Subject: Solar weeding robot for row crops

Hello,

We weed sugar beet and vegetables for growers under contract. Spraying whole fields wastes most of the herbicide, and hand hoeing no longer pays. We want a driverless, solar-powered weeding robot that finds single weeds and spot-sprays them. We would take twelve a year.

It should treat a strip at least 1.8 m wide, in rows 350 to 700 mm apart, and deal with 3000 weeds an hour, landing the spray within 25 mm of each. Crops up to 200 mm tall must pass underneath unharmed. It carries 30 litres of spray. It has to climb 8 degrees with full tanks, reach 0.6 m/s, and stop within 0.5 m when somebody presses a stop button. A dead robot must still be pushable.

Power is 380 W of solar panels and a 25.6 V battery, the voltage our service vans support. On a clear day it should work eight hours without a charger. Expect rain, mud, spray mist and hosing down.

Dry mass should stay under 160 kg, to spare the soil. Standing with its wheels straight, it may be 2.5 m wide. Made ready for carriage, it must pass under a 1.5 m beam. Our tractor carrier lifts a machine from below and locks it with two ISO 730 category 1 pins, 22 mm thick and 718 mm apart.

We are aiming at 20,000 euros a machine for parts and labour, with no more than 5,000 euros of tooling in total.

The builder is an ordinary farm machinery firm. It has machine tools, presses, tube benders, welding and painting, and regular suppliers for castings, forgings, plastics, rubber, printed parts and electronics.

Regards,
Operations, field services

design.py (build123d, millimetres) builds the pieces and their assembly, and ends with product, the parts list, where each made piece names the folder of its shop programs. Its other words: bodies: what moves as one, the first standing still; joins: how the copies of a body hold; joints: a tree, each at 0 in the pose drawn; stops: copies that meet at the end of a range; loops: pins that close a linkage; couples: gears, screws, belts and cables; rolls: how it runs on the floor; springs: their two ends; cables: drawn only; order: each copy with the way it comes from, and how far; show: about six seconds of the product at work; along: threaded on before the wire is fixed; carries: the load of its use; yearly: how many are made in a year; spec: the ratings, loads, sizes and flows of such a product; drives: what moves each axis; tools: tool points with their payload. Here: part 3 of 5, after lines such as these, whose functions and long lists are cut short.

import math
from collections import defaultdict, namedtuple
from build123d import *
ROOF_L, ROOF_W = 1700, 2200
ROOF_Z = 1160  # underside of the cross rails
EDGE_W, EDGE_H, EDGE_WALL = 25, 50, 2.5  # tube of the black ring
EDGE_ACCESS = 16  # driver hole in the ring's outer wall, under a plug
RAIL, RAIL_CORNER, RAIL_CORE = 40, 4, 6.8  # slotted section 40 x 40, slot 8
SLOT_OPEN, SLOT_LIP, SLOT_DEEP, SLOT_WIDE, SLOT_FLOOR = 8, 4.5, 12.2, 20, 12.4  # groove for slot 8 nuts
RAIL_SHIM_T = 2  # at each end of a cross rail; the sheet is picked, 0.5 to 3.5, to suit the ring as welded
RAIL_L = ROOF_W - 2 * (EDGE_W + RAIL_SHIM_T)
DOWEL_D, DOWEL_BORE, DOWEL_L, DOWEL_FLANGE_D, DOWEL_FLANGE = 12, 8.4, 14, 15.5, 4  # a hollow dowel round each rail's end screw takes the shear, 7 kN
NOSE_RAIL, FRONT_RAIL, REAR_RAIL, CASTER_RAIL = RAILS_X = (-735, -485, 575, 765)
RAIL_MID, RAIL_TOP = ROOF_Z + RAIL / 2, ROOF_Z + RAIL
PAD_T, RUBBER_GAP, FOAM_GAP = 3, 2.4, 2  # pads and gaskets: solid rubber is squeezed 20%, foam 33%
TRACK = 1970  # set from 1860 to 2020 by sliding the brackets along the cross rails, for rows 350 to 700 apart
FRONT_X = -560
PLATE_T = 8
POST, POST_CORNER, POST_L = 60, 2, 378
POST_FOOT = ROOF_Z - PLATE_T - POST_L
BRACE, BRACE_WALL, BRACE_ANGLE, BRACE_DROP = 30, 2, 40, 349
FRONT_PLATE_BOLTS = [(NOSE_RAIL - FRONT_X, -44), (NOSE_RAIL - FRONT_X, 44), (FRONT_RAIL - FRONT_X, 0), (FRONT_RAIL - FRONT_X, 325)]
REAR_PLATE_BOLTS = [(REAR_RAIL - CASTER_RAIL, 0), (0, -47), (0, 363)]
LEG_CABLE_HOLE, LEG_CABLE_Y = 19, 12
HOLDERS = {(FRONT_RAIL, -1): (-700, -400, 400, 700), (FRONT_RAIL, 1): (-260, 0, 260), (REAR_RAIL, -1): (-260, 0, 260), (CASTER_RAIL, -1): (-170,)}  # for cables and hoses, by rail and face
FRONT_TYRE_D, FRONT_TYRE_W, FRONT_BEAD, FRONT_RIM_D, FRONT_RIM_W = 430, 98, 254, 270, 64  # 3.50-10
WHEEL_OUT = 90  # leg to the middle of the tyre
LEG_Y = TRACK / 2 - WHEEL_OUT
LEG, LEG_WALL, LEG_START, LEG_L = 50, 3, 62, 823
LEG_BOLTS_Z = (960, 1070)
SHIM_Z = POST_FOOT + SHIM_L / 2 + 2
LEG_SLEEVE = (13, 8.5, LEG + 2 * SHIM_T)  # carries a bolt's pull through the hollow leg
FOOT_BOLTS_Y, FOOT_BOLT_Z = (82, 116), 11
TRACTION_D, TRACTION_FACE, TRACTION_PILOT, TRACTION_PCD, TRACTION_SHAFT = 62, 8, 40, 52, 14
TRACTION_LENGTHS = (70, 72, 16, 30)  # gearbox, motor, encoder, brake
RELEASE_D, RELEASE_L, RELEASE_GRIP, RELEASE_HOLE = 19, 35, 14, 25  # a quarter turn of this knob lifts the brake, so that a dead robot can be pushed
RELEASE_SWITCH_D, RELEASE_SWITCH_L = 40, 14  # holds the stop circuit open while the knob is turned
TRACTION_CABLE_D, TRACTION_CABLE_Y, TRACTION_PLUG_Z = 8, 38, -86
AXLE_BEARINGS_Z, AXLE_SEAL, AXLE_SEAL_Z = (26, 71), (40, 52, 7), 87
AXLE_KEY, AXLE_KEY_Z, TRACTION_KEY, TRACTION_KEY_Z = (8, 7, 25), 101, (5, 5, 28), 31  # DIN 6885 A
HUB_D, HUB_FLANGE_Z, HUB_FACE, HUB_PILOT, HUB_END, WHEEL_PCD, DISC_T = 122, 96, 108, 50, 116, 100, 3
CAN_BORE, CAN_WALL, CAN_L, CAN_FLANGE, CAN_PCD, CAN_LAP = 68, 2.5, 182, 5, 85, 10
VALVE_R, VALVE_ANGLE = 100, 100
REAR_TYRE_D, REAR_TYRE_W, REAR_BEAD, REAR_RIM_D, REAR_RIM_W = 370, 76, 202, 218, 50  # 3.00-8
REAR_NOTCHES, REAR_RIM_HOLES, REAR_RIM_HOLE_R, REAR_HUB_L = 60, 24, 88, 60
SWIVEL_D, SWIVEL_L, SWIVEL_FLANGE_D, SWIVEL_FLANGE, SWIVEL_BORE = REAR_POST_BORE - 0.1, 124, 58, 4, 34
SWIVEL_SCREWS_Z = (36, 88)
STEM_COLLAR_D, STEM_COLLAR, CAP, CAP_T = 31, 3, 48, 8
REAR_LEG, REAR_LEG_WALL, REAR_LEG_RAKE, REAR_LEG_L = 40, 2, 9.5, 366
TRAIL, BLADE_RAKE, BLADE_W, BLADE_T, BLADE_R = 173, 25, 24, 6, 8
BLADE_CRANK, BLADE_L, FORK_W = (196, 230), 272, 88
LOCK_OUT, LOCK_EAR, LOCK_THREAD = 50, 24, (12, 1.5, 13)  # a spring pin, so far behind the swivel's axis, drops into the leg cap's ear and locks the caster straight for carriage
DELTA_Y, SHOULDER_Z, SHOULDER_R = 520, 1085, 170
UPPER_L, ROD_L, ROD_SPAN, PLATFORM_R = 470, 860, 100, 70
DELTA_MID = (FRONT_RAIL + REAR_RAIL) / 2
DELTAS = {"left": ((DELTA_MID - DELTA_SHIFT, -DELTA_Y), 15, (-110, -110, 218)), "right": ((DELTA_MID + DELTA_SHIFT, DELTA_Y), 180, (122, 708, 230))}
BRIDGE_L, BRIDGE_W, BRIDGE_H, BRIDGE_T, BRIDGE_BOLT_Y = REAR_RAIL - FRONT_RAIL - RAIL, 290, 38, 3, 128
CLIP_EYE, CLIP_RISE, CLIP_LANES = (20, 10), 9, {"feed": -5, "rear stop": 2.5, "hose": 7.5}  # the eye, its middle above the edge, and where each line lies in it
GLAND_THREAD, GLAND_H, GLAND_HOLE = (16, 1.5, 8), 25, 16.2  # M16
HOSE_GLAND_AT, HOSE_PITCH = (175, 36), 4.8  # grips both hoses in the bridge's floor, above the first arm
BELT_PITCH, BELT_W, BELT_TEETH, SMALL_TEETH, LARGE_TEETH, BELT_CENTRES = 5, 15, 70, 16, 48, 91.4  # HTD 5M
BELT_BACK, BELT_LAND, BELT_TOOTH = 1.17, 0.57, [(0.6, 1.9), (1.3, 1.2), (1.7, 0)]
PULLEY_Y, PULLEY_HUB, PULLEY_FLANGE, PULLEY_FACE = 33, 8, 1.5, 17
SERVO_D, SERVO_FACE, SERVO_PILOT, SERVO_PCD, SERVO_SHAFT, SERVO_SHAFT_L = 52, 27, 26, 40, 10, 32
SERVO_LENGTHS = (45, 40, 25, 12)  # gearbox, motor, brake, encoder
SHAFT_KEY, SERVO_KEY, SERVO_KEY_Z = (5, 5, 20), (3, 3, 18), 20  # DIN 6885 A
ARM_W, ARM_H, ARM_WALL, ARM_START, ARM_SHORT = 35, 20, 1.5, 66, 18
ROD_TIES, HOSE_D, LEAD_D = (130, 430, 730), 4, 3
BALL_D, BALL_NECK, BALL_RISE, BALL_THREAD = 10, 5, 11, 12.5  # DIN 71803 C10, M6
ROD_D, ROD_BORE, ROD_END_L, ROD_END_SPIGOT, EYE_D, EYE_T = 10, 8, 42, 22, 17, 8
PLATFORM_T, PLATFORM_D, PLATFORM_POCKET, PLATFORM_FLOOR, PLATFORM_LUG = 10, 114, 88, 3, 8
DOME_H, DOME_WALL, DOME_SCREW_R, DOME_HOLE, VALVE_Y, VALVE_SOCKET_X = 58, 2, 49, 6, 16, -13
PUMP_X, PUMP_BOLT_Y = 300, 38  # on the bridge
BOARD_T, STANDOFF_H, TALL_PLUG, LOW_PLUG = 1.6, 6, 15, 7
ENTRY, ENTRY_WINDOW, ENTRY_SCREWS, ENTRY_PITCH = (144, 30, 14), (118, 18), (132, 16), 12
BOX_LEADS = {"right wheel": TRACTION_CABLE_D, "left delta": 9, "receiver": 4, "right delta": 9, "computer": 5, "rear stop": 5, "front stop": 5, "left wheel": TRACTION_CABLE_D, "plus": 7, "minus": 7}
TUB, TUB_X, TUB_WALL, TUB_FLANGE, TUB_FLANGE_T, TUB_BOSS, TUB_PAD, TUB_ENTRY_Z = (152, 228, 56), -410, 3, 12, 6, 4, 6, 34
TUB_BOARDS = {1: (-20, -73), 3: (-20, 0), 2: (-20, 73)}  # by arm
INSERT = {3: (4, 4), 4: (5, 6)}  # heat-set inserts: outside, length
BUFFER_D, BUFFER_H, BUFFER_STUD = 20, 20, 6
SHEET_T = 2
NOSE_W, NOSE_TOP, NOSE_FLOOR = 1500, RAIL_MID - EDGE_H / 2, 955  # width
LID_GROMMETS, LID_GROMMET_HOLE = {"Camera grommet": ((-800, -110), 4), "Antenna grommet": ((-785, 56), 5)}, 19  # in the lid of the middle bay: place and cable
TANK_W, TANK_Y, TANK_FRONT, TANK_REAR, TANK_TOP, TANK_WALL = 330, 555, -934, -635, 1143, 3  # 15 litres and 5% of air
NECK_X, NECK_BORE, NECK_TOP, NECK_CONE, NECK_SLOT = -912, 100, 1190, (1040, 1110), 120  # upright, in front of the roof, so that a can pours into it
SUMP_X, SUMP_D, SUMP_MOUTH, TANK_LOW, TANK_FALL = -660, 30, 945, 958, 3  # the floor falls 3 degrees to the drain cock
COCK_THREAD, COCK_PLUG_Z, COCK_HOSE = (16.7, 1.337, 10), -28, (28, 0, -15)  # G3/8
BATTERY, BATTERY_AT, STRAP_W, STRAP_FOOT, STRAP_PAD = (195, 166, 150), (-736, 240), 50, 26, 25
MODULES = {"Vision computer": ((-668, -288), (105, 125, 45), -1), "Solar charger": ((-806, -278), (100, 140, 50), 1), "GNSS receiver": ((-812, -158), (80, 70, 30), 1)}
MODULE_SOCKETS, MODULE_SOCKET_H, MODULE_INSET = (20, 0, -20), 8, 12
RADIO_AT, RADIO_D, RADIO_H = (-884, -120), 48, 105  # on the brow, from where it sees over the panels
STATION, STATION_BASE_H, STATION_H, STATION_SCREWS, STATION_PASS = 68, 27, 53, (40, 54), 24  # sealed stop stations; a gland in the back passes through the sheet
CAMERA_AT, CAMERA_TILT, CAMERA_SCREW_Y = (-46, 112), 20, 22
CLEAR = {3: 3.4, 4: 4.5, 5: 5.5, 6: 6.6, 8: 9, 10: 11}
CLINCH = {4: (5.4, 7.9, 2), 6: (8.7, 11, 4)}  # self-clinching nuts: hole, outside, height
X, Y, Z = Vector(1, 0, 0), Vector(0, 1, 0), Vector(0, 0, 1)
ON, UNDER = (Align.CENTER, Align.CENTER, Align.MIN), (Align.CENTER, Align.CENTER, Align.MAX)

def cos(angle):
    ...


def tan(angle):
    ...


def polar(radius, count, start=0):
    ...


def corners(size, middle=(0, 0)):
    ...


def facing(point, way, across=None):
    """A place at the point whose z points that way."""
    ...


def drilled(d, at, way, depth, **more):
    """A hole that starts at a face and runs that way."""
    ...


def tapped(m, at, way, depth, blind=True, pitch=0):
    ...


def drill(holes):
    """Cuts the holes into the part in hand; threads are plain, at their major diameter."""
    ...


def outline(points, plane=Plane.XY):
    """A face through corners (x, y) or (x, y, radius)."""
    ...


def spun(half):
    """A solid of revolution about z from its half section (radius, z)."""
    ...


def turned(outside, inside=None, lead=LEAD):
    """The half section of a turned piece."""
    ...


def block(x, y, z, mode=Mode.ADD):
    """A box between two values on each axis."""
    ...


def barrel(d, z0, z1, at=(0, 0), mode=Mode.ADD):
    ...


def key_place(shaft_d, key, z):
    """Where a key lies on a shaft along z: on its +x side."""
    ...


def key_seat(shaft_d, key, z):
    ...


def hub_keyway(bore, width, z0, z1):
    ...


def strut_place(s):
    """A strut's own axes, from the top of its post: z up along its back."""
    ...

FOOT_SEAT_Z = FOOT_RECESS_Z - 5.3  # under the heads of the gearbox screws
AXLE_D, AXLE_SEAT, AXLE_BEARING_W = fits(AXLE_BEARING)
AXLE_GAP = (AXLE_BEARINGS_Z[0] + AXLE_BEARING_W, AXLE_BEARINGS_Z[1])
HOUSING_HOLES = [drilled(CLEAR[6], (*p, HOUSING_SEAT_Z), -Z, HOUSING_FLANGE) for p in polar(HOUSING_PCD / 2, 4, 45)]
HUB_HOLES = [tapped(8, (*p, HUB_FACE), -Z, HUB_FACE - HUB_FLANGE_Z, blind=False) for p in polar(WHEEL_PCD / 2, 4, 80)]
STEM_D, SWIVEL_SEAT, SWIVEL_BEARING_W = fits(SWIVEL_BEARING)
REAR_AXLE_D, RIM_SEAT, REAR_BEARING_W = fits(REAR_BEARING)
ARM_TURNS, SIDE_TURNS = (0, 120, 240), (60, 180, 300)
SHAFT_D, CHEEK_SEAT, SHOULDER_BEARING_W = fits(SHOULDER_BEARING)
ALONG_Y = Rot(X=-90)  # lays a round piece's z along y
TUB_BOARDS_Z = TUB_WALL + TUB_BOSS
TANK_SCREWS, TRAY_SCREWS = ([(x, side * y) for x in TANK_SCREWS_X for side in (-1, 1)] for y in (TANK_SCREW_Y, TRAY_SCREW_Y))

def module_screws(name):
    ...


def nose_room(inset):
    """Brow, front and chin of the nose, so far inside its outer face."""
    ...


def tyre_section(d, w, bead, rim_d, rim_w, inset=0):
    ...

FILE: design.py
def make_rear_tyre():
    sizes = (REAR_TYRE_D, REAR_TYRE_W, REAR_BEAD, REAR_RIM_D, REAR_RIM_W)
    with BuildPart() as tyre:
        revolve(tyre_section(*sizes), Axis.Z)
        for z in (-8, 0, 8):  # grooves
            add(spun([(REAR_TYRE_D / 2 - 3, z - 1.5), (REAR_TYRE_D / 2 + 1, z - 1.5), (REAR_TYRE_D / 2 + 1, z + 1.5), (REAR_TYRE_D / 2 - 3, z + 1.5)]), mode=Mode.SUBTRACT)
        with PolarLocations(0, REAR_NOTCHES, 180 / REAR_NOTCHES):  # notched shoulders
            with Locations(*[Location((REAR_TYRE_D / 2 - 5, 0, side * (REAR_TYRE_W / 2 - 5)), (0, -45 * side, 0)) for side in (-1, 1)]):
                Box(20, 6, 40, mode=Mode.SUBTRACT)
        revolve(tyre_section(*sizes, inset=8), Axis.Z, mode=Mode.SUBTRACT)
    return tyre.part


def make_rear_rim():
    bead, lip, half, hub = REAR_BEAD / 2, REAR_RIM_D / 2, REAR_RIM_W / 2, REAR_HUB_L / 2
    side = [(RIM_SEAT / 2 - 3, hub - REAR_BEARING_W), (RIM_SEAT / 2, hub - REAR_BEARING_W), (RIM_SEAT / 2, hub), (27, hub), (32, 12), (72, 3), (bead - 5, 3), (bead - 5, half + 4), (lip, half + 4), (lip, half), (bead, half)]
    with BuildPart() as rim:
        add(spun(side + [(r, -z) for r, z in side[::-1]]))
        with PolarLocations(REAR_RIM_HOLE_R, REAR_RIM_HOLES):
            Box(12, 15, 10, mode=Mode.SUBTRACT)
    return rim.part


def make_inner_ring(bore, outside, width):
    with BuildPart() as ring:
        revolve(turned([(bore + 0.32 * (outside - bore), 0, width)], [(bore, 0, width)], 0.3), Axis.Z)
    return ring.part


def make_outer_ring(bore, outside, width):
    """With its two seals, which lie a little below the faces."""
    seal, race, r = bore / 2 + 0.16 * (outside - bore) + 0.05, outside / 2 - 0.1 * (outside - bore), outside / 2
    with BuildPart() as ring:
        add(spun([(seal, 0.3), (race, 0.3), (race, 0), (r - 0.3, 0), (r, 0.3), (r, width - 0.3), (r - 0.3, width), (race, width), (race, width - 0.3), (seal, width - 0.3)]))
    return ring.part


def make_shaft_seal():
    """A sprung lip, and a dust lip outside it."""
    r, out, w = AXLE_SEAL[0] / 2, AXLE_SEAL[1] / 2, AXLE_SEAL[2]
    with BuildPart() as seal:
        add(spun([(out, 0), (out, w - 0.5), (out - 0.5, w), (r, w), (r, w - 0.5), (r + 1, w - 1.5), (r, 2.5), (r, 2), (r + 1.5, 0.5), (r + 2.6, 0.5), (r + 2.6, w - 2), (out - 1.6, w - 2), (out - 1.6, 0)]))
    return seal.part


def make_key(w, h, length):
    with BuildPart() as key:
        with BuildSketch():
            SlotOverall(length, w)
        extrude(amount=h)
    return key.part


# Gear motors: the gearbox's face lies on z = 0 and the shaft points to +z.
TRACTION_HOLES = [tapped(5, (*p, 0), -Z, 11) for p in polar(TRACTION_PCD / 2, 4, 45)]
SERVO_HOLES = [tapped(4, (*p, 0), -Z, 9) for p in polar(SERVO_PCD / 2, 4, 45)]
TRACTION_SHAFT_L, JOURNAL = 39, 20


def gearbox(d, length, pilot, shaft, holes):
    with BuildPart() as case:
        revolve(turned([(d, -length, 0), (pilot - 0.03, 0, 3)]), Axis.Z)
        barrel(shaft + 0.1, -JOURNAL, 3, mode=Mode.SUBTRACT)
        drill(holes)
    return case.part


def stage(d, lengths, k):
    """The half section of the k-th can behind a gearbox's face."""
    return turned([(d, -sum(lengths[:k + 1]), -sum(lengths[:k]))], lead=1)


def make_traction_gearbox():
    return gearbox(TRACTION_D, TRACTION_LENGTHS[0], TRACTION_PILOT, TRACTION_SHAFT, TRACTION_HOLES)


def make_traction_motor():
    with BuildPart() as motor:
        revolve(stage(58, TRACTION_LENGTHS, 1), Axis.Z)
        z = TRACTION_PLUG_Z - TRACTION_FACE
        block((-9, 9), (26, TRACTION_CABLE_Y + 8), (z - 24, z))  # keyed socket for phases, Hall sensors, brake and encoder
        barrel(12, z - 8, z, (0, TRACTION_CABLE_Y), Mode.SUBTRACT)
    return motor.part


def make_traction_brake():
    with BuildPart() as brake:
        revolve(stage(56, TRACTION_LENGTHS, 3), Axis.Z)
        barrel(10.1, -sum(TRACTION_LENGTHS), 12 - sum(TRACTION_LENGTHS), mode=Mode.SUBTRACT)
    return brake.part


def make_brake_release():
    """Stands out of the brake's back, and through the end of the motor cover."""
    back = -sum(TRACTION_LENGTHS)
    with BuildPart() as knob:
        revolve(turned([(RELEASE_D, back - RELEASE_L - RELEASE_GRIP, back), (10, back, back + 12)]), Axis.Z)
        for side in (-1, 1):  # flats for finger and thumb
            block((side * 2.5, side * RELEASE_D), (-RELEASE_D, RELEASE_D), (back - RELEASE_L - RELEASE_GRIP, back - RELEASE_L), Mode.SUBTRACT)
    return knob.part


def make_release_switch():
    """Lies round the knob's stem, whose cam forces its contact open before the brake begins to lift."""
    back = -sum(TRACTION_LENGTHS)
    with BuildPart() as switch:
        revolve(turned([(RELEASE_SWITCH_D, back - RELEASE_SWITCH_L, back)], [(RELEASE_D + 0.2, back - RELEASE_SWITCH_L, back)]), Axis.Z)
    return switch.part


def make_release_grommet():
    r, lip = RELEASE_HOLE / 2, RELEASE_HOLE / 2 + 2.5
    with BuildPart() as grommet:
        add(spun([(RELEASE_D / 2, -2), (lip, -2, 1), (lip, 0), (r, 0), (r, CAN_WALL), (r + 1, CAN_WALL), (r, CAN_WALL + 2), (RELEASE_D / 2, CAN_WALL + 2)]))
    return grommet.part


def make_traction_encoder():
    with BuildPart() as encoder:
        revolve(stage(52, TRACTION_LENGTHS, 2), Axis.Z)
    return encoder.part


def make_traction_shaft():
    with BuildPart() as shaft:
        revolve(turned([(TRACTION_SHAFT, -JOURNAL, TRACTION_SHAFT_L)]), Axis.Z)
        extrude(key_seat(TRACTION_SHAFT, TRACTION_KEY, TRACTION_KEY_Z - TRACTION_FACE), TRACTION_KEY[1], mode=Mode.SUBTRACT)
    return shaft.part


def make_servo_gearbox():
    return gearbox(SERVO_D, SERVO_LENGTHS[0], SERVO_PILOT, SERVO_SHAFT, SERVO_HOLES)


SERVO_SOCKET = Vector(37, 0, -80)


def make_servo_motor():
    with BuildPart() as motor:
        revolve(stage(60, SERVO_LENGTHS, 1), Axis.Z)
        block((27, SERVO_SOCKET.X + 6), (-8, 8), (SERVO_SOCKET.Z, SERVO_SOCKET.Z + 20))  # keyed socket for phases, Hall sensors, brake and encoder
        barrel(9, SERVO_SOCKET.Z, SERVO_SOCKET.Z + 6, (SERVO_SOCKET.X, 0), Mode.SUBTRACT)
    return motor.part


def make_servo_brake():
    with BuildPart() as brake:
        revolve(stage(46, SERVO_LENGTHS, 2), Axis.Z)
    return brake.part


def make_servo_encoder():
    with BuildPart() as encoder:
        revolve(stage(36, SERVO_LENGTHS, 3), Axis.Z)
    return encoder.part


def make_servo_shaft():
    with BuildPart() as shaft:
        revolve(turned([(SERVO_SHAFT, -JOURNAL, SERVO_SHAFT_L)]), Axis.Z)
        extrude(key_seat(SERVO_SHAFT, SERVO_KEY, SERVO_KEY_Z), SERVO_KEY[1], mode=Mode.SUBTRACT)
    return shaft.part


def pitch_radius(teeth):
    return teeth * BELT_PITCH / (2 * math.pi)


BELT_SLANT = math.asin((pitch_radius(LARGE_TEETH) - pitch_radius(SMALL_TEETH)) / BELT_CENTRES)


def toothed_rim(teeth):
    r = pitch_radius(teeth) - BELT_LAND
    with BuildSketch() as rim:
        Circle(r)
        with PolarLocations(r, teeth, 0):
            add(outline([(0.5, 2), (-1.3, 1.55), (-2.2, 0.7), (-2.2, -0.7), (-1.3, -1.55), (0.5, -2)]), mode=Mode.SUBTRACT)
    return rim.sketch


SMALL_HUB_D = 18
SMALL_PULLEY_HOLES = [tapped(4, (0, SMALL_HUB_D / 2, PULLEY_HUB / 2), -Y, (SMALL_HUB_D - SERVO_SHAFT) / 2, blind=False)]


def make_small_pulley():
    face = PULLEY_HUB + PULLEY_FLANGE
    with BuildPart() as pulley:
        barrel(SMALL_HUB_D, 0, PULLEY_HUB)
        for z in (PULLEY_HUB, face + PULLEY_FACE):
            barrel(30, z, z + PULLEY_FLANGE)
        extrude(Pos(0, 0, face) * toothed_rim(SMALL_TEETH), PULLEY_FACE)
        barrel(SERVO_SHAFT, 0, 2 * PULLEY_FACE, mode=Mode.SUBTRACT)
        hub_keyway(SERVO_SHAFT, SERVO_KEY[0], 0, 2 * PULLEY_FACE)
        drill(SMALL_PULLEY_HOLES)
    return pulley.part


def make_large_pulley():
    face = PULLEY_HUB + PULLEY_FLANGE
    with BuildPart() as pulley:
        barrel(34, 0, face)
        extrude(Pos(0, 0, face) * toothed_rim(LARGE_TEETH), PULLEY_FACE)
        add(spun([(17, face + 6), (31, face + 6), (31, face + PULLEY_FACE), (17, face + PULLEY_FACE)]), mode=Mode.SUBTRACT)
        barrel(SHAFT_D, 0, 2 * PULLEY_FACE, mode=Mode.SUBTRACT)
        hub_keyway(SHAFT_D, SHAFT_KEY[0], 0, 2 * PULLEY_FACE)
    return pulley.part


def on_belt(s, h):
    """The point s along the belt from the back of the large pulley, h outside the pitch line. The small pulley lies toward -x."""
    big, small, run = pitch_radius(LARGE_TEETH), pitch_radius(SMALL_TEETH), BELT_CENTRES * math.cos(BELT_SLANT)
    wrap = math.pi / 2 + BELT_SLANT
    half = big * wrap + run + small * (math.pi - wrap)
    s *= 2 * half / (BELT_TEETH * BELT_PITCH)
    side, s = (1, s) if s <= half else (-1, 2 * half - s)
    straight = min(max(s - big * wrap, 0), run)
    angle = s / big if s < big * wrap else wrap + (s - big * wrap - straight) / small
    radius = big + (small - big) * straight / run + h
    return (radius * math.cos(angle) - BELT_CENTRES * straight / run, side * radius * math.sin(angle))


def make_belt():
    tooth = [(-u, d) for u, d in BELT_TOOTH[::-1]] + BELT_TOOTH
    inside = [on_belt(k * BELT_PITCH + u, -BELT_LAND - d + 0.1) for k in range(BELT_TEETH) for u, d in tooth]
    with BuildPart() as belt:
        with BuildSketch():
            with BuildLine():
                ends = []
                for x, teeth, way in ((0, LARGE_TEETH, 1), (-BELT_CENTRES, SMALL_TEETH, -1)):
                    r = pitch_radius(teeth) + BELT_BACK
                    ends.append((x - r * math.sin(BELT_SLANT), r * math.cos(BELT_SLANT)))
                    ThreePointArc(ends[-1], (x + way * r, 0), (ends[-1][0], -ends[-1][1]))
                for side in (-1, 1):
                    Line(*[(x, side * y) for x, y in ends])
            make_face()
            Polygon(*inside, align=None, mode=Mode.SUBTRACT)
        extrude(amount=BELT_W / 2, both=True)
    return belt.part


HOME_SWITCH_L = 30


def make_home_switch():
    with BuildPart() as switch:
        revolve(turned([(8, 0, HOME_SWITCH_L), (5, HOME_SWITCH_L, HOME_SWITCH_L + 4)]), Axis.Z)
    return switch.part


def make_ball_stud():
    """The ball's centre is the origin, and the thread points to -z."""
    with BuildPart() as stud:
        Sphere(BALL_D / 2)
        barrel(BALL_NECK, -BALL_RISE, 0)
        extrude(hexagon(8, -BALL_RISE), 2.2)
        barrel(6, -BALL_RISE - BALL_THREAD, -BALL_RISE)
    return stud.part


def make_rod():
    with BuildPart() as rod:
        barrel(ROD_D, ROD_END_L, ROD_L - ROD_END_L)
        barrel(ROD_BORE, 0, ROD_L, mode=Mode.SUBTRACT)
    return rod.part

def make_arm_tie():
    """Round an upper arm, with room for the hoses on top."""
    def loop(grow):
        a, b = ARM_W / 2 + grow, ARM_H / 2 + grow
        return outline([(-a, -b, grow), (a, -b, grow), (a, b, grow), (7, b + 5, grow + 2), (-7, b + 5, grow + 2), (-a, b, grow)], Plane.YZ)

    with BuildPart() as tie:
        extrude(loop(1.2), 2.4, both=True)
        extrude(loop(0), 2.4, both=True, mode=Mode.SUBTRACT)
        block((-3.5, 3.5), (ARM_W / 2 + 1, ARM_W / 2 + 5), (-3, 3))
    return tie.part


def make_rod_tie():
    """Round a rod and the hose or lead that lies on its +y side."""
    def loop(grow):
        with BuildSketch() as ring:
            Circle(ROD_D / 2 + grow)
            add(outline([(-HOSE_D / 2 - 0.4 - grow, 0), (HOSE_D / 2 + 0.4 + grow, 0)] + [(s * (HOSE_D / 2 + 0.4 + grow), ROD_D / 2 + HOSE_D + 0.5 + grow, 2 + grow) for s in (1, -1)]))
        return ring.sketch

    with BuildPart() as tie:
        extrude(loop(0.9), 1.25, both=True)
        extrude(loop(0), 1.25, both=True, mode=Mode.SUBTRACT)
    return tie.part


def make_cable_holder():
    """Its foot sits in a rail's groove, which runs along x; z = 0 is the rail's face."""
    half = [(SLOT_OPEN / 2, 0), (SLOT_OPEN / 2, -SLOT_LIP), (8, -SLOT_LIP), (8, -SLOT_LIP - 2)]
    with BuildPart() as holder:
        extrude(outline(half + [(-u, v) for u, v in half[::-1]], Plane.YZ), 4, both=True)
        extrude(outline([(-16, 0, 1), (16, 0, 1), (16, 25, 8), (-16, 25, 8)], Plane.YZ), 4, both=True)
        extrude(outline([(-14.5, 2, 2), (14.5, 2, 2), (14.5, 23.5, 6.5), (-14.5, 23.5, 6.5)], Plane.YZ), 4, both=True, mode=Mode.SUBTRACT)
    return holder.part


def make_edge_clip(thick):
    """Its jaws bite on a sheet whose edge runs along x on z = 0; a tie on its back goes round the lines."""
    with BuildPart() as clip:
        block((-6, 6), (-thick / 2 - 2, thick / 2 + 2), (-9, CLIP_RISE - CLIP_EYE[1] / 2))
        block((-6, 6), (-thick / 2, thick / 2), (-9, 0), Mode.SUBTRACT)
        with BuildSketch(Plane.YZ):
            with Locations((0, CLIP_RISE)):
                RectangleRounded(CLIP_EYE[0] + 2.4, CLIP_EYE[1] + 2.4, 3.2)
                RectangleRounded(*CLIP_EYE, 2, mode=Mode.SUBTRACT)
        extrude(amount=2.4, both=True)
    return clip.part


def make_gland(d, places=(0,)):
    """Its flange bears on z = 0, and its seal closes on a line of that diameter at each of these places along x."""
    size, _, long = GLAND_THREAD
    with BuildPart() as gland:
        add(spun([(0, -long), (size / 2, -long), (size / 2, 0), (7.6, 0), (7.6, 5.5), (10.6, 5.5), (10.6, GLAND_H, 5), (0, GLAND_H)]))
        extrude(hexagon(19, 0), 3.5)
        for x in places:
            barrel(d, -long, GLAND_H, (x, 0), Mode.SUBTRACT)
    return gland.part


def make_lid_grommet(d):
    r = LID_GROMMET_HOLE / 2
    with BuildPart() as grommet:
        add(spun([(d / 2, 5), (d / 2, -SHEET_T - 2), (r, -SHEET_T - 2), (r + 1, -SHEET_T), (r, -SHEET_T), (r, 0), (r + 3, 0), (r + 2, 1.5), (d / 2 + 1.5, 5)]))
    return grommet.part


SPRAY_VALVE_H, SPRAY_STUB = 36, 12


def make_spray_valve():
    with BuildPart() as valve:
        revolve(turned([(8, -SPRAY_STUB, 0), (22, 0, SPRAY_VALVE_H), (7, SPRAY_VALVE_H, SPRAY_VALVE_H + 8)]), Axis.Z)
        barrel(1.5, -SPRAY_STUB, 0, mode=Mode.SUBTRACT)
        barrel(4, SPRAY_VALVE_H, SPRAY_VALVE_H + 8, mode=Mode.SUBTRACT)
        block((VALVE_SOCKET_X - 4, -9), (-4, 4), (22, 32))  # socket
    return valve.part


NOZZLE_RING, NOZZLE_RING_GAP = (3.5, 1.5), 1.2  # O-ring between a valve's stub and the floor of its nozzle, squeezed 20%
NOZZLE_SOCKET = SPRAY_STUB - PLATFORM_FLOOR + NOZZLE_RING_GAP


def make_nozzle_ring():
    with BuildPart() as ring:
        Torus(sum(NOZZLE_RING) / 2, NOZZLE_RING[1] / 2)
    return ring.part


def make_nozzle():
    with BuildPart() as nozzle:
        extrude(hexagon(13, -12), 12)
        add(spun([(0, -30), (2.5, -30), (5.5, -22), (5.5, -12), (0, -12)]))
        barrel(8, -NOZZLE_SOCKET, 0, mode=Mode.SUBTRACT)
        barrel(1, -30, 0, mode=Mode.SUBTRACT)
    return nozzle.part


PUMP_AXIS_Z, PUMP_INLET, PUMP_OUTLETS = 27, (0, -118, 27), [(-9, 118, 27), (9, 118, 27)]


def make_pump():
    """Strainer, diaphragm head and accumulator in a row along y, with the motor out along x, on a foot."""
    with BuildPart() as pump:
        block((-22, 22), (-PUMP_BOLT_Y - 8, PUMP_BOLT_Y + 8), (0, 4))
        block((-22, 22), (-28, 28), (4, 50))
        add(Pos(0, 0, PUMP_AXIS_Z) * ALONG_Y * spun([(0, -118), (4, -118), (4, -104), (14, -104, 3), (14, -52, 3), (5, -52), (5, 52), (18, 52, 6), (18, 106, 3), (0, 106)]))
        add(Pos(0, 0, PUMP_AXIS_Z) * Rot(Y=90) * spun([(0, 0), (18, 0), (18, 78, 3), (0, 78)]))
        for x, y, z in PUMP_OUTLETS:
            add(Pos(x, 0, z) * ALONG_Y * spun([(0, 100), (3.5, 100), (3.5, y), (0, y)]))
        drill([drilled(CLEAR[4], (0, side * PUMP_BOLT_Y, 0), Z, 4) for side in (-1, 1)])
    return pump.part


TANK_HOLES = [tapped(6, (x, y, NOSE_FLOOR), Z, 10) for x, y in TANK_SCREWS]
SUMP_HOLE = [drilled(15, (SUMP_X, 0, SUMP_MOUTH), Z, TANK_LOW + TANK_WALL - SUMP_MOUTH, tap=COCK_THREAD[0], tap_depth=TANK_LOW + TANK_WALL - SUMP_MOUTH, pitch=COCK_THREAD[1])]
NECK_R = NECK_BORE / 2 + TANK_WALL


def tank_body(inset):
    """With an inset, the room inside it."""
    brow, tip, chin = nose_room(SHEET_T + 4 + inset)
    low, top, front, rear = TANK_LOW + inset, TANK_TOP - inset, TANK_FRONT + inset, TANK_REAR - inset
    ahead = lambda p: (front, p[1] + (tip[1] - p[1]) * (front - p[0]) / (tip[0] - p[0]), 14 - inset)
    side = [(brow[0] - 2, top, 14 - inset), ahead(brow), ahead(chin), (chin[0] + 6, low, 14 - inset), (rear, low, 10 - inset), (rear, top, 10 - inset)]
    with BuildPart() as body:
        extrude(outline(side, Plane.XZ), TANK_W / 2 - inset, both=True)
        fillet(body.faces().filter_by(Axis.Y).edges(), 8 - inset)
        add(Pos(SUMP_X, 0, low) * spun([(SUMP_D / 2, -1), (SUMP_D / 2, 0), (TANK_W, (TANK_W - SUMP_D / 2) * tan(TANK_FALL)), (TANK_W, -1)]), mode=Mode.SUBTRACT)
        add(Pos(NECK_X, 0, 0) * spun([(0, NECK_CONE[0]), (18 - inset, NECK_CONE[0]), (NECK_R - inset, NECK_CONE[1], 30 - inset), (NECK_R - inset, NECK_TOP), (0, NECK_TOP)]))
    return body.part


def make_tank():
    with BuildPart() as tank:
        add(tank_body(0))
        add(tank_body(TANK_WALL), mode=Mode.SUBTRACT)
        for x, y in TANK_SCREWS:  # feet with moulded-in nuts
            barrel(18, NOSE_FLOOR, NOSE_FLOOR + 19, (x, y))
        barrel(SUMP_D, SUMP_MOUTH, TANK_LOW + 1, (SUMP_X, 0))
        drill(TANK_HOLES + SUMP_HOLE)
    return tank.part


def make_tank_cap():
    with BuildPart() as cap:
        add(spun([(NECK_R, -20), (NECK_R + 4, -20), (NECK_R + 4, 3, 2), (0, 3), (0, 0), (NECK_R, 0)]))
        with Locations((0, 0, -10)), PolarLocations(NECK_R + 4, 12, 15):  # ribs for the hand
            Box(2, 5, 20)
    return cap.part


COCK_PLUG = Pos(0, 0, COCK_PLUG_Z) * ALONG_Y


def make_drain_cock():
    """Screws into a tank's sump, whose mouth is z = 0. The pump draws from its side, above the plug."""
    d, _, long = COCK_THREAD
    with BuildPart() as cock:
        add(spun([(0, long), (d / 2, long), (d / 2, 0), (10, 0), (10, -38, 2), (6, -38), (6, -50), (0, -50)]))
        extrude(hexagon(22, 0), -8)
        add(facing(COCK_HOSE, X) * spun([(0, -COCK_HOSE[0]), (5, -COCK_HOSE[0]), (5, 0), (0, 0)]))
        add(COCK_PLUG * spun([(0, 0), (8, 0), (8, 14), (0, 14)]))
        add(COCK_PLUG * spun([(0, -7), (6, -7), (6, 14), (0, 14)]), mode=Mode.SUBTRACT)
        drill([drilled(8, (0, 0, long), -Z, long + 50), drilled(4, COCK_HOSE, -X, COCK_HOSE[0])])
    return cock.part


def make_cock_handle():
    with BuildPart() as handle:
        barrel(11.9, -6.9, 20)
        block((-17, 17), (-3, 3), (18, 28))
        drill([drilled(8, (-6, 0, 0), X, 12)])
    return handle.part


BATTERY_SOCKET, CHARGE_SOCKET = Vector(84, 44, BATTERY[2] + 8), Vector(-64, -68, BATTERY[2] + 8)


def make_battery():
    with BuildPart() as battery:
        Box(*BATTERY, align=ON)
        fillet(battery.edges(), 4)
        for socket, half in ((BATTERY_SOCKET, 16), (CHARGE_SOCKET, 9)):  # keyed, sealed and fused
            block((socket.X - 8, socket.X + 8), (socket.Y - half, socket.Y + half), (BATTERY[2] - 1, socket.Z))
    return battery.part


def module_holes(name):
    x, y = MODULES[name][0]
    return [tapped(4, (a - x, b - y, 0), Z, 10) for a, b in module_screws(name)]


def module_sockets(name):
    _, (long, _, high), edge = MODULES[name]
    return [Vector(edge * (long / 2 - MODULE_INSET), y, 0.6 * high + MODULE_SOCKET_H) for y in MODULE_SOCKETS]


def module(name):
    """A sealed case with fins, and three keyed sockets beside them."""
    _, (long, wide, high), edge = MODULES[name]
    with BuildPart() as case:
        Box(long, wide, 0.6 * high, align=ON)
        fillet(case.edges().filter_by(Axis.Z), 3)
        with Locations((-edge * (MODULE_INSET - 2), 0, 0)), GridLocations(0, 8, 1, wide // 8):
            Box(long - 2 * MODULE_INSET - 4, 2, high, align=ON)
        for p in module_sockets(name):
            barrel(14, 0, p.Z, (p.X, p.Y))
        drill(module_holes(name))
    return case.part


def make_camera():
    with BuildPart() as camera:
        Box(26, 2 * CAMERA_SCREW_Y + 9, 2, align=UNDER)
        Box(30, 30, 30, align=UNDER)
        add(spun([(0, -30), (11, -30), (11, -36), (14, -36), (14, -58), (11.5, -58), (11.5, -56), (0, -54)]))
        barrel(10, 0, 8)  # socket
        drill([drilled(3.2, (0, side * CAMERA_SCREW_Y, 0), -Z, 2) for side in (-1, 1)])
    return camera.part


ANTENNA_H = 72


def make_antenna():
    with BuildPart() as antenna:
        add(spun([(0, -11), (4, -11), (4, 0), (7, 0), (7, ANTENNA_H), (20, ANTENNA_H), (20, ANTENNA_H + 24, 16), (0, ANTENNA_H + 24)]))
    return antenna.part


RADIO_STUD = 14


def make_radio_antenna():
    with BuildPart() as antenna:
        add(spun([(0, -RADIO_STUD), (11, -RADIO_STUD), (11, 0), (RADIO_D / 2, 0), (RADIO_D / 2, 8), (RADIO_D / 2 - 6, RADIO_H, 14), (0, RADIO_H)]))
    return antenna.part


STATION_HOLES = [tapped(4, (*p, 0), Z, 8) for p in corners(STATION_SCREWS)] + [tapped(GLAND_THREAD[0], (0, 0, 0), Z, GLAND_THREAD[2] + 2, pitch=GLAND_THREAD[1])]


def make_stop_base():
    """Holds the two opening contacts and their terminals. Its back is z = 0, and its screw holes are blind."""
    with BuildPart() as base:
        with BuildSketch():
            RectangleRounded(STATION, STATION, 5)
        extrude(amount=STATION_BASE_H)
        drill(STATION_HOLES)
    return base.part


def make_stop_body():
    """The station's gasketed lid, with the button's collar."""
    with BuildPart() as body:
        with BuildSketch(Plane.XY.offset(STATION_BASE_H)):
            RectangleRounded(STATION, STATION, 5)
        extrude(amount=STATION_H - STATION_BASE_H)
        fillet(body.edges().group_by(Axis.Z)[-1], 2)
        add(Pos(0, 0, STATION_H) * spun([(0, 0), (14.8, 0), (14.8, 11, 1.2), (9.2, 11), (9.2, 5), (0, 5)]))
        for p in corners((STATION - 13, STATION - 13)):  # sunk lid screws
            barrel(6, STATION_H - 1.5, STATION_H, p, Mode.SUBTRACT)
    return body.part


def make_stop_head():
    with BuildPart() as head:
        add(Pos(0, 0, STATION_H) * spun([(0, 10), (9.1, 10), (9.1, 20), (20, 20, 1.5), (20, 39, 9), (0, 39)]))
    return head.part


SWITCH_BODY_D, SWITCH_POLES = 21, (30, 40)  # one pole in its side and one in its back, so far behind the panel's face
BOOT_BORE = 20.2


def make_main_switch():
    with BuildPart() as switch:
        add(spun([(0, -SWITCH_POLES[1]), (SWITCH_BODY_D / 2, -SWITCH_POLES[1]), (SWITCH_BODY_D / 2, -13), (11, -13), (11, 0), (22, 0), (22, 5, 2), (16, 5), (16, 12), (0, 12)]))
        block((-20, 20), (-4, 4), (12, 30))
    return switch.part


def make_switch_boot():
    """Stretches 4% over the main switch's poles, with a sleeve round each lead."""
    r, (side, back) = SWITCH_BODY_D / 2, SWITCH_POLES
    with BuildPart() as boot:
        add(spun([(0, -back - 8), (5, -back - 8), (5, -back - 2), (r + 2, -back - 2, 3), (r + 2, -14), (0, -14)]))
        add(facing((0, 0, -side), X) * spun([(0, 0), (5, 0), (5, r + 8), (0, r + 8)]))
        barrel(BOOT_BORE, -back, 0, mode=Mode.SUBTRACT)
        drill([drilled(BOX_LEADS["plus"], (0, 0, -back), -Z, 8), drilled(BOX_LEADS["plus"], (0, 0, -side), X, r + 8)])
    return boot.part


def make_panel_nut():
    with BuildPart() as nut:
        revolve(turned([(29, 0, 6)], [(22, 0, 6)]), Axis.Z)
    return nut.part


def lane(leads, name):
    """Where a cable passes its entry."""
    return (list(leads).index(name) - (len(leads) - 1) / 2) * ENTRY_PITCH


def make_cable_entry(leads):
    with BuildPart() as entry:
        with BuildSketch():
            RectangleRounded(*ENTRY[:2], 3)
            with Locations(*corners(ENTRY_SCREWS)):
                Circle(CLEAR[4] / 2, mode=Mode.SUBTRACT)
        extrude(amount=ENTRY[2])
        drill([drilled(d, (lane(leads, name), 0, 0), Z, ENTRY[2]) for name, d in leads.items()])
    return entry.part


def make_cable_bush():
    r, bore = LEG_CABLE_HOLE / 2, TRACTION_CABLE_D / 2 + 0.1
    with BuildPart() as bush:
        add(spun([(bore, 2), (bore, -PLATE_T - 2), (r, -PLATE_T - 2), (r + 1, -PLATE_T), (r, -PLATE_T), (r, 0), (r + 3, 0), (r + 3, 2, 1)]))
    return bush.part


def make_buffer():
    with BuildPart() as buffer:
        barrel(BUFFER_D, 0, BUFFER_H)
        barrel(6, -BUFFER_STUD, 0)
        barrel(6, BUFFER_H - 9, BUFFER_H, mode=Mode.SUBTRACT)
    return buffer.part


DETENT_GRIP = 50


def make_detent_pin():
    with BuildPart() as pin:
        revolve(turned([(6, -DETENT_GRIP - 7, 0), (10, 0, 2), (6, 2, 6), (14, 6, 12)]), Axis.Z)
    return pin.part


def make_index_plunger():
    """Drawn at work: its knob, pulled and turned, holds the pin up inside the thread."""
    d, _, long = LOCK_THREAD
    with BuildPart() as plunger:
        add(spun([(0, -long), (d / 2, -long), (d / 2, 0), (7, 0), (7, 16), (5, 16), (5, 22), (10.5, 22, 2), (10.5, 36, 4), (0, 36)]))
        extrude(hexagon(17, 0), 7)
    return plunger.part


def make_hole_plug():
    with BuildPart() as plug:
        r = EDGE_ACCESS / 2
        add(spun([(0, 0), (r - 1.2, 0), (r - 1.2, -8), (r - 0.5, -8), (r + 0.35, -EDGE_WALL - 0.6), (r - 0.05, -EDGE_WALL), (r - 0.05, 0), (r + 2, 0), (r + 1.5, 1.2), (0, 1.5)]))
        with Locations((0, 0, -4.5)), PolarLocations(r, 6):
            Box(4, 1.6, 8, mode=Mode.SUBTRACT)
    return plug.part


# ================================================================ fasteners
HEX = {3: 5.5, 4: 7, 5: 8, 6: 10, 8: 13, 10: 16}
SOCKET = {3: 2.5, 4: 3, 5: 4, 6: 5, 8: 6, 10: 8}
CAP_HEAD = {3: 5.5, 4: 7, 5: 8.5, 6: 10, 8: 13, 10: 16}
BUTTON_HEAD = {3: 5.7, 4: 7.6, 5: 9.5, 6: 10.5, 8: 14, 10: 17.5}
LOCK_NUT_H = {4: (3.2, 5), 6: (5.2, 7), 8: (6.8, 9.2)}


def hexagon(across, z):
    return outline(polar(across / 2 / cos(30), 6), Plane.XY.offset(z))


def screw(m, length, head, socket, top):
    with BuildPart() as one:
        add(spun([(0, -length), (m / 2 - 0.1 * m, -length), (m / 2, 0.1 * m - length), *head, (0, top)]))
        extrude(hexagon(socket, top), -0.42 * m, mode=Mode.SUBTRACT)
    return one.part


def make_cap_screw(m, length):
    r = CAP_HEAD[m] / 2
    return screw(m, length, [(m / 2, 0), (r, 0), (r, 0.9 * m), (r - 0.1 * m, m)], SOCKET[m], m)


def make_button_screw(m, length):
    r = BUTTON_HEAD[m] / 2
    return screw(m, length, [(m / 2, 0), (r, 0), (r, 0.1 * m), (0.75 * r, 0.42 * m), (0.45 * r, 0.55 * m)], 0.6 * m, 0.55 * m)


def make_sunk_screw(m, length):
    return screw(m, length, [(m / 2, -0.62 * m), (1.12 * m, 0)], 0.6 * m, 0)


def make_set_screw(m, length):
    return screw(m, length, [(m / 2, 0)], 0.5 * m, 0)


def make_tapping_screw(length):
    return screw(2.9, length, [(1.45, 0), (2.75, 0), (2.75, 1.3), (1.8, 2.4)], 2, 2.4)


def make_nut(m, across, high, crown=0):
    with BuildPart() as nut:
        extrude(hexagon(across, 0), high)
        if crown:
            barrel(0.9 * across, high, crown)
        barrel(m, 0, high + crown, mode=Mode.SUBTRACT)
    return nut.part


def make_lock_nut(m):
    return make_nut(m, HEX[m], *LOCK_NUT_H[m])


def make_washer(bore, outside, thick):
    with BuildPart() as washer:
        barrel(outside, 0, thick)
        barrel(bore, 0, thick, mode=Mode.SUBTRACT)
    return washer.part


def make_dowel_pin(d, length):
    with BuildPart() as pin:
        revolve(turned([(d, 0, length)], lead=0.1 * d), Axis.Z)
    return pin.part


def make_slot_nut():
    """Its shoulders bear under the groove's lips on z = 0; the groove runs along x."""
    half = [(3.9, 1.2), (3.9, 0), (6.75, 0), (6.75, -4), (4.35, -6.4)]
    with BuildPart() as nut:
        extrude(outline(half + [(-u, v) for u, v in half[::-1]], Plane.YZ.offset(-8)), 22)
        barrel(8, -7, 2, mode=Mode.SUBTRACT)
    return nut.part


def make_clinch_nut(m):
    shank, outside, high = CLINCH[m]
    with BuildPart() as nut:
        add(spun([(m / 2, -0.9), (shank / 2, -0.9), (shank / 2, 0), (outside / 2, 0), (outside / 2, high), (m / 2, high)]))
    return nut.part


def make_clinch_standoff():
    return make_washer(3, 4.2, SHEET_T + STANDOFF_H)


def make_insert(m):
    outside, long = INSERT[m]
    with BuildPart() as insert:
        barrel(outside, -long, 0)
        barrel(m, -long, 0, mode=Mode.SUBTRACT)
    return insert.part


# ================================================================ where every copy stands, and the order of assembly
PLACES, BODIES = defaultdict(list), defaultdict(list, frame=[])
JOINS, JOINTS, STOPS, LOOPS, COUPLES, SPRINGS, DRIVES, TOOLS, WHEELS = ([] for _ in range(9))
HERE, FLIPPED, TURNED = Location(), Rot(X=180), Rot(Z=180)
SIDES = {"left": -1, "right": 1}


class Stage:
    """A run of assembly steps. Places and moves are given in its own axes; a move leads from a copy's place outward."""

    def __init__(self, name, at=HERE, body="frame"):
        self.name, self.at, self.body, self.steps = name, at, body, []

    def point(self, *p):
        return list((self.at * Pos(*p)).position)

    def way(self, v):
        return list((self.at * Pos(v)).position - self.at.position)

    def copy(self, piece, place=HERE, body=None):
        PLACES[piece].append(self.at * place)
        name = f"{piece}-{len(PLACES[piece])}"
        BODIES[body or self.body].append(name)
        return name

    def step(self, copies, *moves):
        if len(moves) > 1:
            self.steps.append({"put": copies, "path": [self.way(v) for v in moves]})
        else:
            self.steps.append({"put": copies, **({"from": self.way(moves[0].normalized()), "travel": moves[0].length} if moves else {})})
        return copies

    def fit(self, piece, place=HERE, *moves, body=None):
        return self.step([self.copy(piece, place, body)], *moves)[0]

    def screw(self, piece, seats, out, travel=30, body=None):
        """Screws, nuts or washers that bear on these seats and come from that way."""
        return self.step([self.copy(piece, facing(p, out), body) for p in seats], Vector(out) * travel)

    def bearing(self, size, place, move, housing, inner, outer):
        """Pressed into its housing; inner and outer are the bodies of its rings."""
        rings = self.step([self.copy(f"{size} inner ring", place, inner), self.copy(f"{size} outer ring", place, outer)], move)
        JOINS.append([rings[1], housing, "press"])

    def take(self, other, *moves):
        """Fits what another stage has built aside."""
        self.steps.append({"group": other.name, "steps": other.steps})
        self.step(["@" + other.name], *moves)


def join(how, first, *others):
    JOINS.extend([first, other, how] for other in others)


def hinge(name, on, at, axis, **more):
    JOINTS.append({"name": name, "type": "hinge", "on": on, "moves": name, "at": list(at), "axis": list(axis), **more})


robot = Stage("robot")
rails = {x: Stage(f"rail at {x}") for x in RAILS_X}
slot_nuts = {x: [] for x in RAILS_X}


def slot_nut(x, y, out):
    """Lies in that face of the cross rail at x. Its long end points away from the middle, but never past the rail's end."""
    face = Vector(x, y, RAIL_MID) + out * RAIL / 2
    along = Y if (y >= 0) == (abs(y) < TRACK / 2) else -Y
    slot_nuts[x].append(robot.copy("Slot nut", facing(face - out * SLOT_LIP, out, along)))
    return face


def slot_bolts(points, out, grip, head="Cap", travel=12):
    """They reach 10 or 11 into the groove: through the nut, and short of the floor."""
    robot.screw(f"{head} screw M8x{10 + 2 * math.ceil(grip / 2)}", [slot_nut(x, y, out) + out * grip for x, y in points], out, grip + travel)


def build_roof():
    ends = [robot.fit("Front end rail", Pos(-(ROOF_L - EDGE_W) / 2, 0, RAIL_MID) * Rot(Z=-90))]
    sides = [robot.fit("Side rail", Pos(0, side * (ROOF_W - EDGE_W) / 2, RAIL_MID) * Rot(X=90 + 90 * side), Y * side * 60) for side in SIDES.values()]
    ends += [robot.fit("End rail", Pos((ROOF_L - EDGE_W) / 2, 0, RAIL_MID) * Rot(Z=90), X * 60)]
    for end in ends:
        join("weld", end, *sides)
    for (x, face), places in HOLDERS.items():
        for y in places:
            slot_nuts[x].append(robot.copy("Cable holder", facing((x + face * RAIL / 2, y, RAIL_MID), X * face, Y)))
            join("snap", slot_nuts[x][-1], f"Cross rail-{RAILS_X.index(x) + 1}")
    for x, rail in rails.items():
        rail.fit("Cross rail", Pos(x, 0, RAIL_MID) * ALONG_Y)
        rail.step(slot_nuts[x], Y * (RAIL_L + 50))
        robot.take(rail, Z * 80)
    for side in SIDES.values():
        wall = RAIL_L / 2 + RAIL_SHIM_T + EDGE_WALL
        robot.step([robot.copy("Rail shim", facing((x, side * RAIL_L / 2, RAIL_MID), Y * side, X)) for x in RAILS_X], Z * 60)
        robot.screw("Rail dowel", [(x, side * wall, RAIL_MID) for x in RAILS_X], Y * side, 60)
        robot.screw("Cap screw M8x40", [(x, side * (wall + DOWEL_FLANGE), RAIL_MID) for x in RAILS_X], Y * side, 70)
        for plug in robot.screw("Hole plug", [(x, side * ROOF_W / 2, RAIL_MID) for x in RAILS_X], Y * side):
            join("snap", plug, sides[side > 0])


def build_bracket(end, side, x, y, strut_sizes, bar_h):
    """The green weldment at the top of a leg; its origin is the top of the post's axis."""
    bracket = Stage(f"{end.lower()} bracket {side}", Pos(x, SIDES[side] * y, ROOF_Z - PLATE_T))
    inboard = -SIDES[side]
    plate = bracket.fit(f"{end} top plate", Pos(0, 0, PLATE_T / 2) * Rot(X=90 - 90 * inboard))
    tube = bracket.fit(f"{end} post", Pos(0, 0, -POST_L), -Z * 40)
    bar = bracket.fit(f"{end} top bar", Pos(-POST / 2, 0, -bar_h / 2), -Z * 400)
    channel = bracket.fit(f"{end} strut", strut_place(strut_sizes), -X * 250)
    brace = bracket.fit("Side brace", Pos(0, inboard * POST / 2, -BRACE_DROP) * Rot(Z=90 - 90 * inboard) * Rot(X=-BRACE_ANGLE), X * 120)
    join("weld", plate, tube, bar, channel, brace)
    join("weld", tube, bar, channel, brace)
    if end == "Front":
        join("snap", bracket.fit("Cable bush", Pos(0, inboard * LEG_CABLE_Y, PLATE_T), Z * 20), plate)
    else:
        join("weld", tube, bracket.fit("Lock lug", Pos(POST / 2, 0, -POST_L) * Rot(Z=-90), X * 40))  # behind the post, clear of the bolts' way up
    robot.take(bracket, -Z * 80)
    slot_bolts([(x + a, SIDES[side] * y + inboard * b) for a, b in {"Front": FRONT_PLATE_BOLTS, "Rear": REAR_PLATE_BOLTS}[end]], -Z, PLATE_T)


def drive_place(side):
    return facing((FRONT_X, SIDES[side] * LEG_Y, FRONT_TYRE_D / 2), Y * SIDES[side], -X * SIDES[side])


def build_front_leg(side):
    wheel, at = f"{side} wheel", drive_place(side)
    leg, hub = Stage(f"front leg {side}", at), Stage(f"hub housing {side}", at)
    housing = hub.fit("Hub housing")
    hub.bearing(6205, Pos(0, 0, AXLE_BEARINGS_Z[0]), -Z * 40, housing, wheel, "frame")
    hub.fit("Axle spacer", Pos(0, 0, AXLE_GAP[0]), Z * 70, body=wheel)
    hub.bearing(6205, Pos(0, 0, AXLE_BEARINGS_Z[1]), Z * 40, housing, wheel, "frame")
    axle = hub.fit("Drive axle", HERE, -Z * 110, body=wheel)
    hub.fit("Key 8x7x25", key_place(AXLE_D, AXLE_KEY, AXLE_KEY_Z), X * 4.5, Z * 40, body=wheel)
    join("press", hub.fit("Shaft seal", Pos(0, 0, AXLE_SEAL_Z), Z * 40), housing)

    foot = leg.fit("Leg foot")
    face = Pos(0, 0, TRACTION_FACE)
    unit = [leg.copy(f"Traction {part}", face) for part in ("motor", "gearbox", "brake", "encoder")] + [leg.copy("Traction shaft", face, wheel)]
    knob = leg.copy("Brake release", face, f"{side} brake release")
    leg.step(unit + [knob, leg.copy("Release switch", face)], -Z * 90)
    leg.screw("Cap screw M5x16", [(*p, FOOT_SEAT_Z) for p in polar(TRACTION_PCD / 2, 4, 45)], Z)
    leg.fit("Key 5x5x28", key_place(TRACTION_SHAFT, TRACTION_KEY, TRACTION_KEY_Z), X * 4, Z * 40, body=wheel)
    leg.take(hub, Z * 50)
    leg.screw("Cap screw M6x20", [h.at for h in HOUSING_HOLES], Z, 110)
    leg.fit("Wheel hub", HERE, Z * 50, body=wheel)
    leg.screw("Washer M10", [(0, 0, HUB_END)], Z, body=wheel)
    join("glue", axle, *leg.screw("Button screw M10x20", [(0, 0, HUB_END + 2.5)], Z, body=wheel))
    tube = leg.fit("Front leg", HERE, Y * 100)
    join("glue", tube, foot)
    join("glue", tube, *[leg.fit("Leg shim", facing(out * LEG / 2 + Y * (SHIM_Z - FRONT_TYRE_D / 2), out, Y), out * 20) for out in (X, Z, -X, -Z)])
    join("glue", tube, *leg.screw("Leg sleeve", [(-LEG_SLEEVE[2] / 2, z - FRONT_TYRE_D / 2, 0) for z in LEG_BOLTS_Z], X, 60))
    leg.screw("Cap screw M8x65", [(LEG / 2, y, FOOT_BOLT_Z) for y in FOOT_BOLTS_Y], X, 100)
    leg.screw("Lock nut M8", [(-LEG / 2, y, FOOT_BOLT_Z) for y in FOOT_BOLTS_Y], -X, 40)
    leg.fit("Cover gasket", Pos(0, 0, -LEG / 2), -Z * 210)
    leg.screw("Gasket stop", [(*p, -LEG / 2) for p in polar(CAN_PCD / 2, 4, 45)], -Z)
    cover = leg.fit("Motor cover", Pos(0, 0, -LEG / 2 - FOAM_GAP), -Z * 210)
    join("snap", leg.fit("Release grommet", Pos(0, 0, -LEG / 2 - FOAM_GAP - CAN_L), -Z * 30), cover)
    leg.screw("Cap screw M4x16", [(*p, -LEG / 2 - FOAM_GAP - CAN_FLANGE) for p in polar(CAN_PCD / 2, 4, 45)], -Z, 210)
    middle = Pos(0, 0, WHEEL_OUT)
    rubber = leg.step([leg.copy("Front tyre", middle, wheel), leg.copy("Front rim", middle, wheel), leg.copy("Tyre valve", middle * Pos(*polar(VALVE_R, 1, VALVE_ANGLE)[0], 0), wheel)], Z * 100)[0]
    leg.screw("Cap screw M8x14", [h.at + Z * DISC_T for h in HUB_HOLES], Z, 50, body=wheel)

    robot.take(leg, -Z * 360)
    robot.screw("Cap screw M8x75", [(FRONT_X + POST / 2, SIDES[side] * LEG_Y, z) for z in LEG_BOLTS_Z], X, 85)
    robot.screw("Lock nut M8", [(FRONT_X - POST / 2, SIDES[side] * LEG_Y, z) for z in LEG_BOLTS_Z], -X, 18)
    hinge(wheel, "frame", at.position, -Y)
    hinge(f"{side} brake release", "frame", at.position, -Y, range=[0, 90], holds_by=[knob, unit[2]])
    WHEELS.append([wheel, rubber])
    # The gearbox's limits; the driver holds the current to them, and to 45 N m when it brakes or backs. The spring brake slips at
    # 50 to 56 N m at the wheel: 1.6 times the 31 N m of the full robot on 10 degrees, where the receiver's tilt sensor stops it, and
    # under the 60 N m that would lift its casters, so that the motor adds no braking in a stop. Down that slope it stops in 0.42 m from full speed; over 8 degrees the controller keeps to 0.5 m/s.
    DRIVES.append({"joint": wheel, "by": [unit[0], unit[-1]], "rated": 45, "peak": 75, "speed": 180, "brake": True})


def build_caster(side):
    swivel, wheel = f"{side} swivel", f"{side} rear wheel"
    at = Pos(CASTER_RAIL, SIDES[side] * TRACK / 2, POST_FOOT - SWIVEL_FLANGE)
    axle = Pos(TRAIL, 0, REAR_TYRE_D / 2 - at.position.Z)
    fork, rolling, caster = Stage(f"fork {side}", at, swivel), Stage(f"rear wheel {side}", at * axle * ALONG_Y, swivel), Stage(f"caster {side}", at)
    under = Pos(0, 0, -STEM_COLLAR - CAP_T)
    cap = fork.fit("Leg cap", under)
    stem = fork.fit("Swivel stem", HERE, Z * 30)
    tube = fork.fit("Rear leg", under * Rot(Y=-REAR_LEG_RAKE), -Z * 30)
    join("weld", cap, stem, tube)
    join("weld", tube, *[fork.fit("Fork blade", axle * Rot(Y=-BLADE_RAKE) * Rot(Z=90 - 90 * s), Y * s * 30) for s in (-1, 1)])

    rubber, rim = rolling.step([rolling.copy("Rear tyre", body=wheel), rolling.copy("Rear rim", body=wheel)])
    rolling.bearing(6004, Pos(0, 0, -REAR_HUB_L / 2), -Z * 40, rim, swivel, wheel)
    rolling.fit("Hub spacer", Pos(0, 0, REAR_BEARING_W - REAR_HUB_L / 2), Z * 70)
    rolling.bearing(6004, Pos(0, 0, REAR_HUB_L / 2 - REAR_BEARING_W), Z * 40, rim, swivel, wheel)
    rolling.fit("Rear axle", HERE, Z * 100)
    for s in (-1, 1):
        rolling.fit("Fork spacer", facing((0, 0, s * REAR_HUB_L / 2), Z * s), Z * s * 30)

    housing = caster.fit("Swivel housing")
    caster.bearing(6005, HERE, -Z * 30, housing, swivel, "frame")
    caster.fit("Stem spacer", Pos(0, 0, SWIVEL_BEARING_W), Z * 130, body=swivel)
    caster.bearing(6005, Pos(0, 0, SWIVEL_L - SWIVEL_BEARING_W), Z * 30, housing, swivel, "frame")
    caster.take(fork, -Z * 140)
    caster.screw("Washer M10", [(0, 0, SWIVEL_L)], Z, body=swivel)
    join("glue", stem, *caster.screw("Button screw M10x20", [(0, 0, SWIVEL_L + 2.5)], Z, body=swivel))
    caster.take(rolling, -Z * 230)
    for s in (-1, 1):
        caster.screw("Button screw M10x20", [axle.position + Y * s * (FORK_W / 2 + BLADE_T)], Y * s, body=swivel)
    robot.take(caster, -Z * 160)
    robot.screw("Button screw M6x12", [at.position + Vector(POST / 2, 0, z) for z in SWIVEL_SCREWS_Z], X)
    robot.screw("Index plunger", [(CASTER_RAIL + LOCK_OUT, SIDES[side] * TRACK / 2, POST_FOOT + PLATE_T)], Z)
    hinge(swivel, "frame", at.position, Z)
    hinge(wheel, swivel, rolling.at.position, -Y)
    WHEELS.append([wheel, rubber])


def shoulder_place(side, k):
    middle, bearing, _ = DELTAS[side]
    return Pos(*middle, SHOULDER_Z) * Rot(Z=bearing + ARM_TURNS[k]) * Pos(SHOULDER_R, 0, 0)


def arm_angle(side, k, platform=None):
    """How far below level an upper arm stands when the platform is there."""
    reach = (shoulder_place(side, k).inverse() * Pos(platform or DELTAS[side][2])).position + X * PLATFORM_R
    along = (reach.length ** 2 + UPPER_L ** 2 - ROD_L ** 2) / (2 * UPPER_L)
    return math.degrees(math.atan2(-reach.Z, reach.X) - math.acos(along / math.hypot(reach.X, reach.Z)))


def arm_place(side, k):
    return shoulder_place(side, k) * Rot(Y=arm_angle(side, k))


def platform_place(side):
    return Pos(DELTAS[side][2]) * Rot(Z=DELTAS[side][1])


def bridge_place(side):
    return Pos(DELTA_MID, SIDES[side] * DELTA_Y, ROOF_Z) * Rot(Z=90 + 90 * SIDES[side])


def on_flange(side, x, lane, inboard=1):
    """In the eyes of the clips on a bridge's flange, x along the bridge."""
    return (bridge_place(side) * Pos(x, inboard * (BRIDGE_W - BRIDGE_T) / 2 + lane, BRIDGE_H + CLIP_RISE)).position


def gland_place(side):
    """Of the hoses: under the bridge with its dome down, and its x across the first arm."""
    return facing((bridge_place(side) * Pos(*HOSE_GLAND_AT, 0)).position, -Z, Stage("", shoulder_place(side, 0)).way(Y))


def tub_place(side):
    return bridge_place(side) * Pos(TUB_X, 0, BRIDGE_T)


def driver_place(side, arm):
    return tub_place(side) * Pos(*TUB_BOARDS[arm], TUB_BOARDS_Z)


SERVO_PLACE = Pos(-BELT_CENTRES, SERVO_FACE, 0) * ALONG_Y
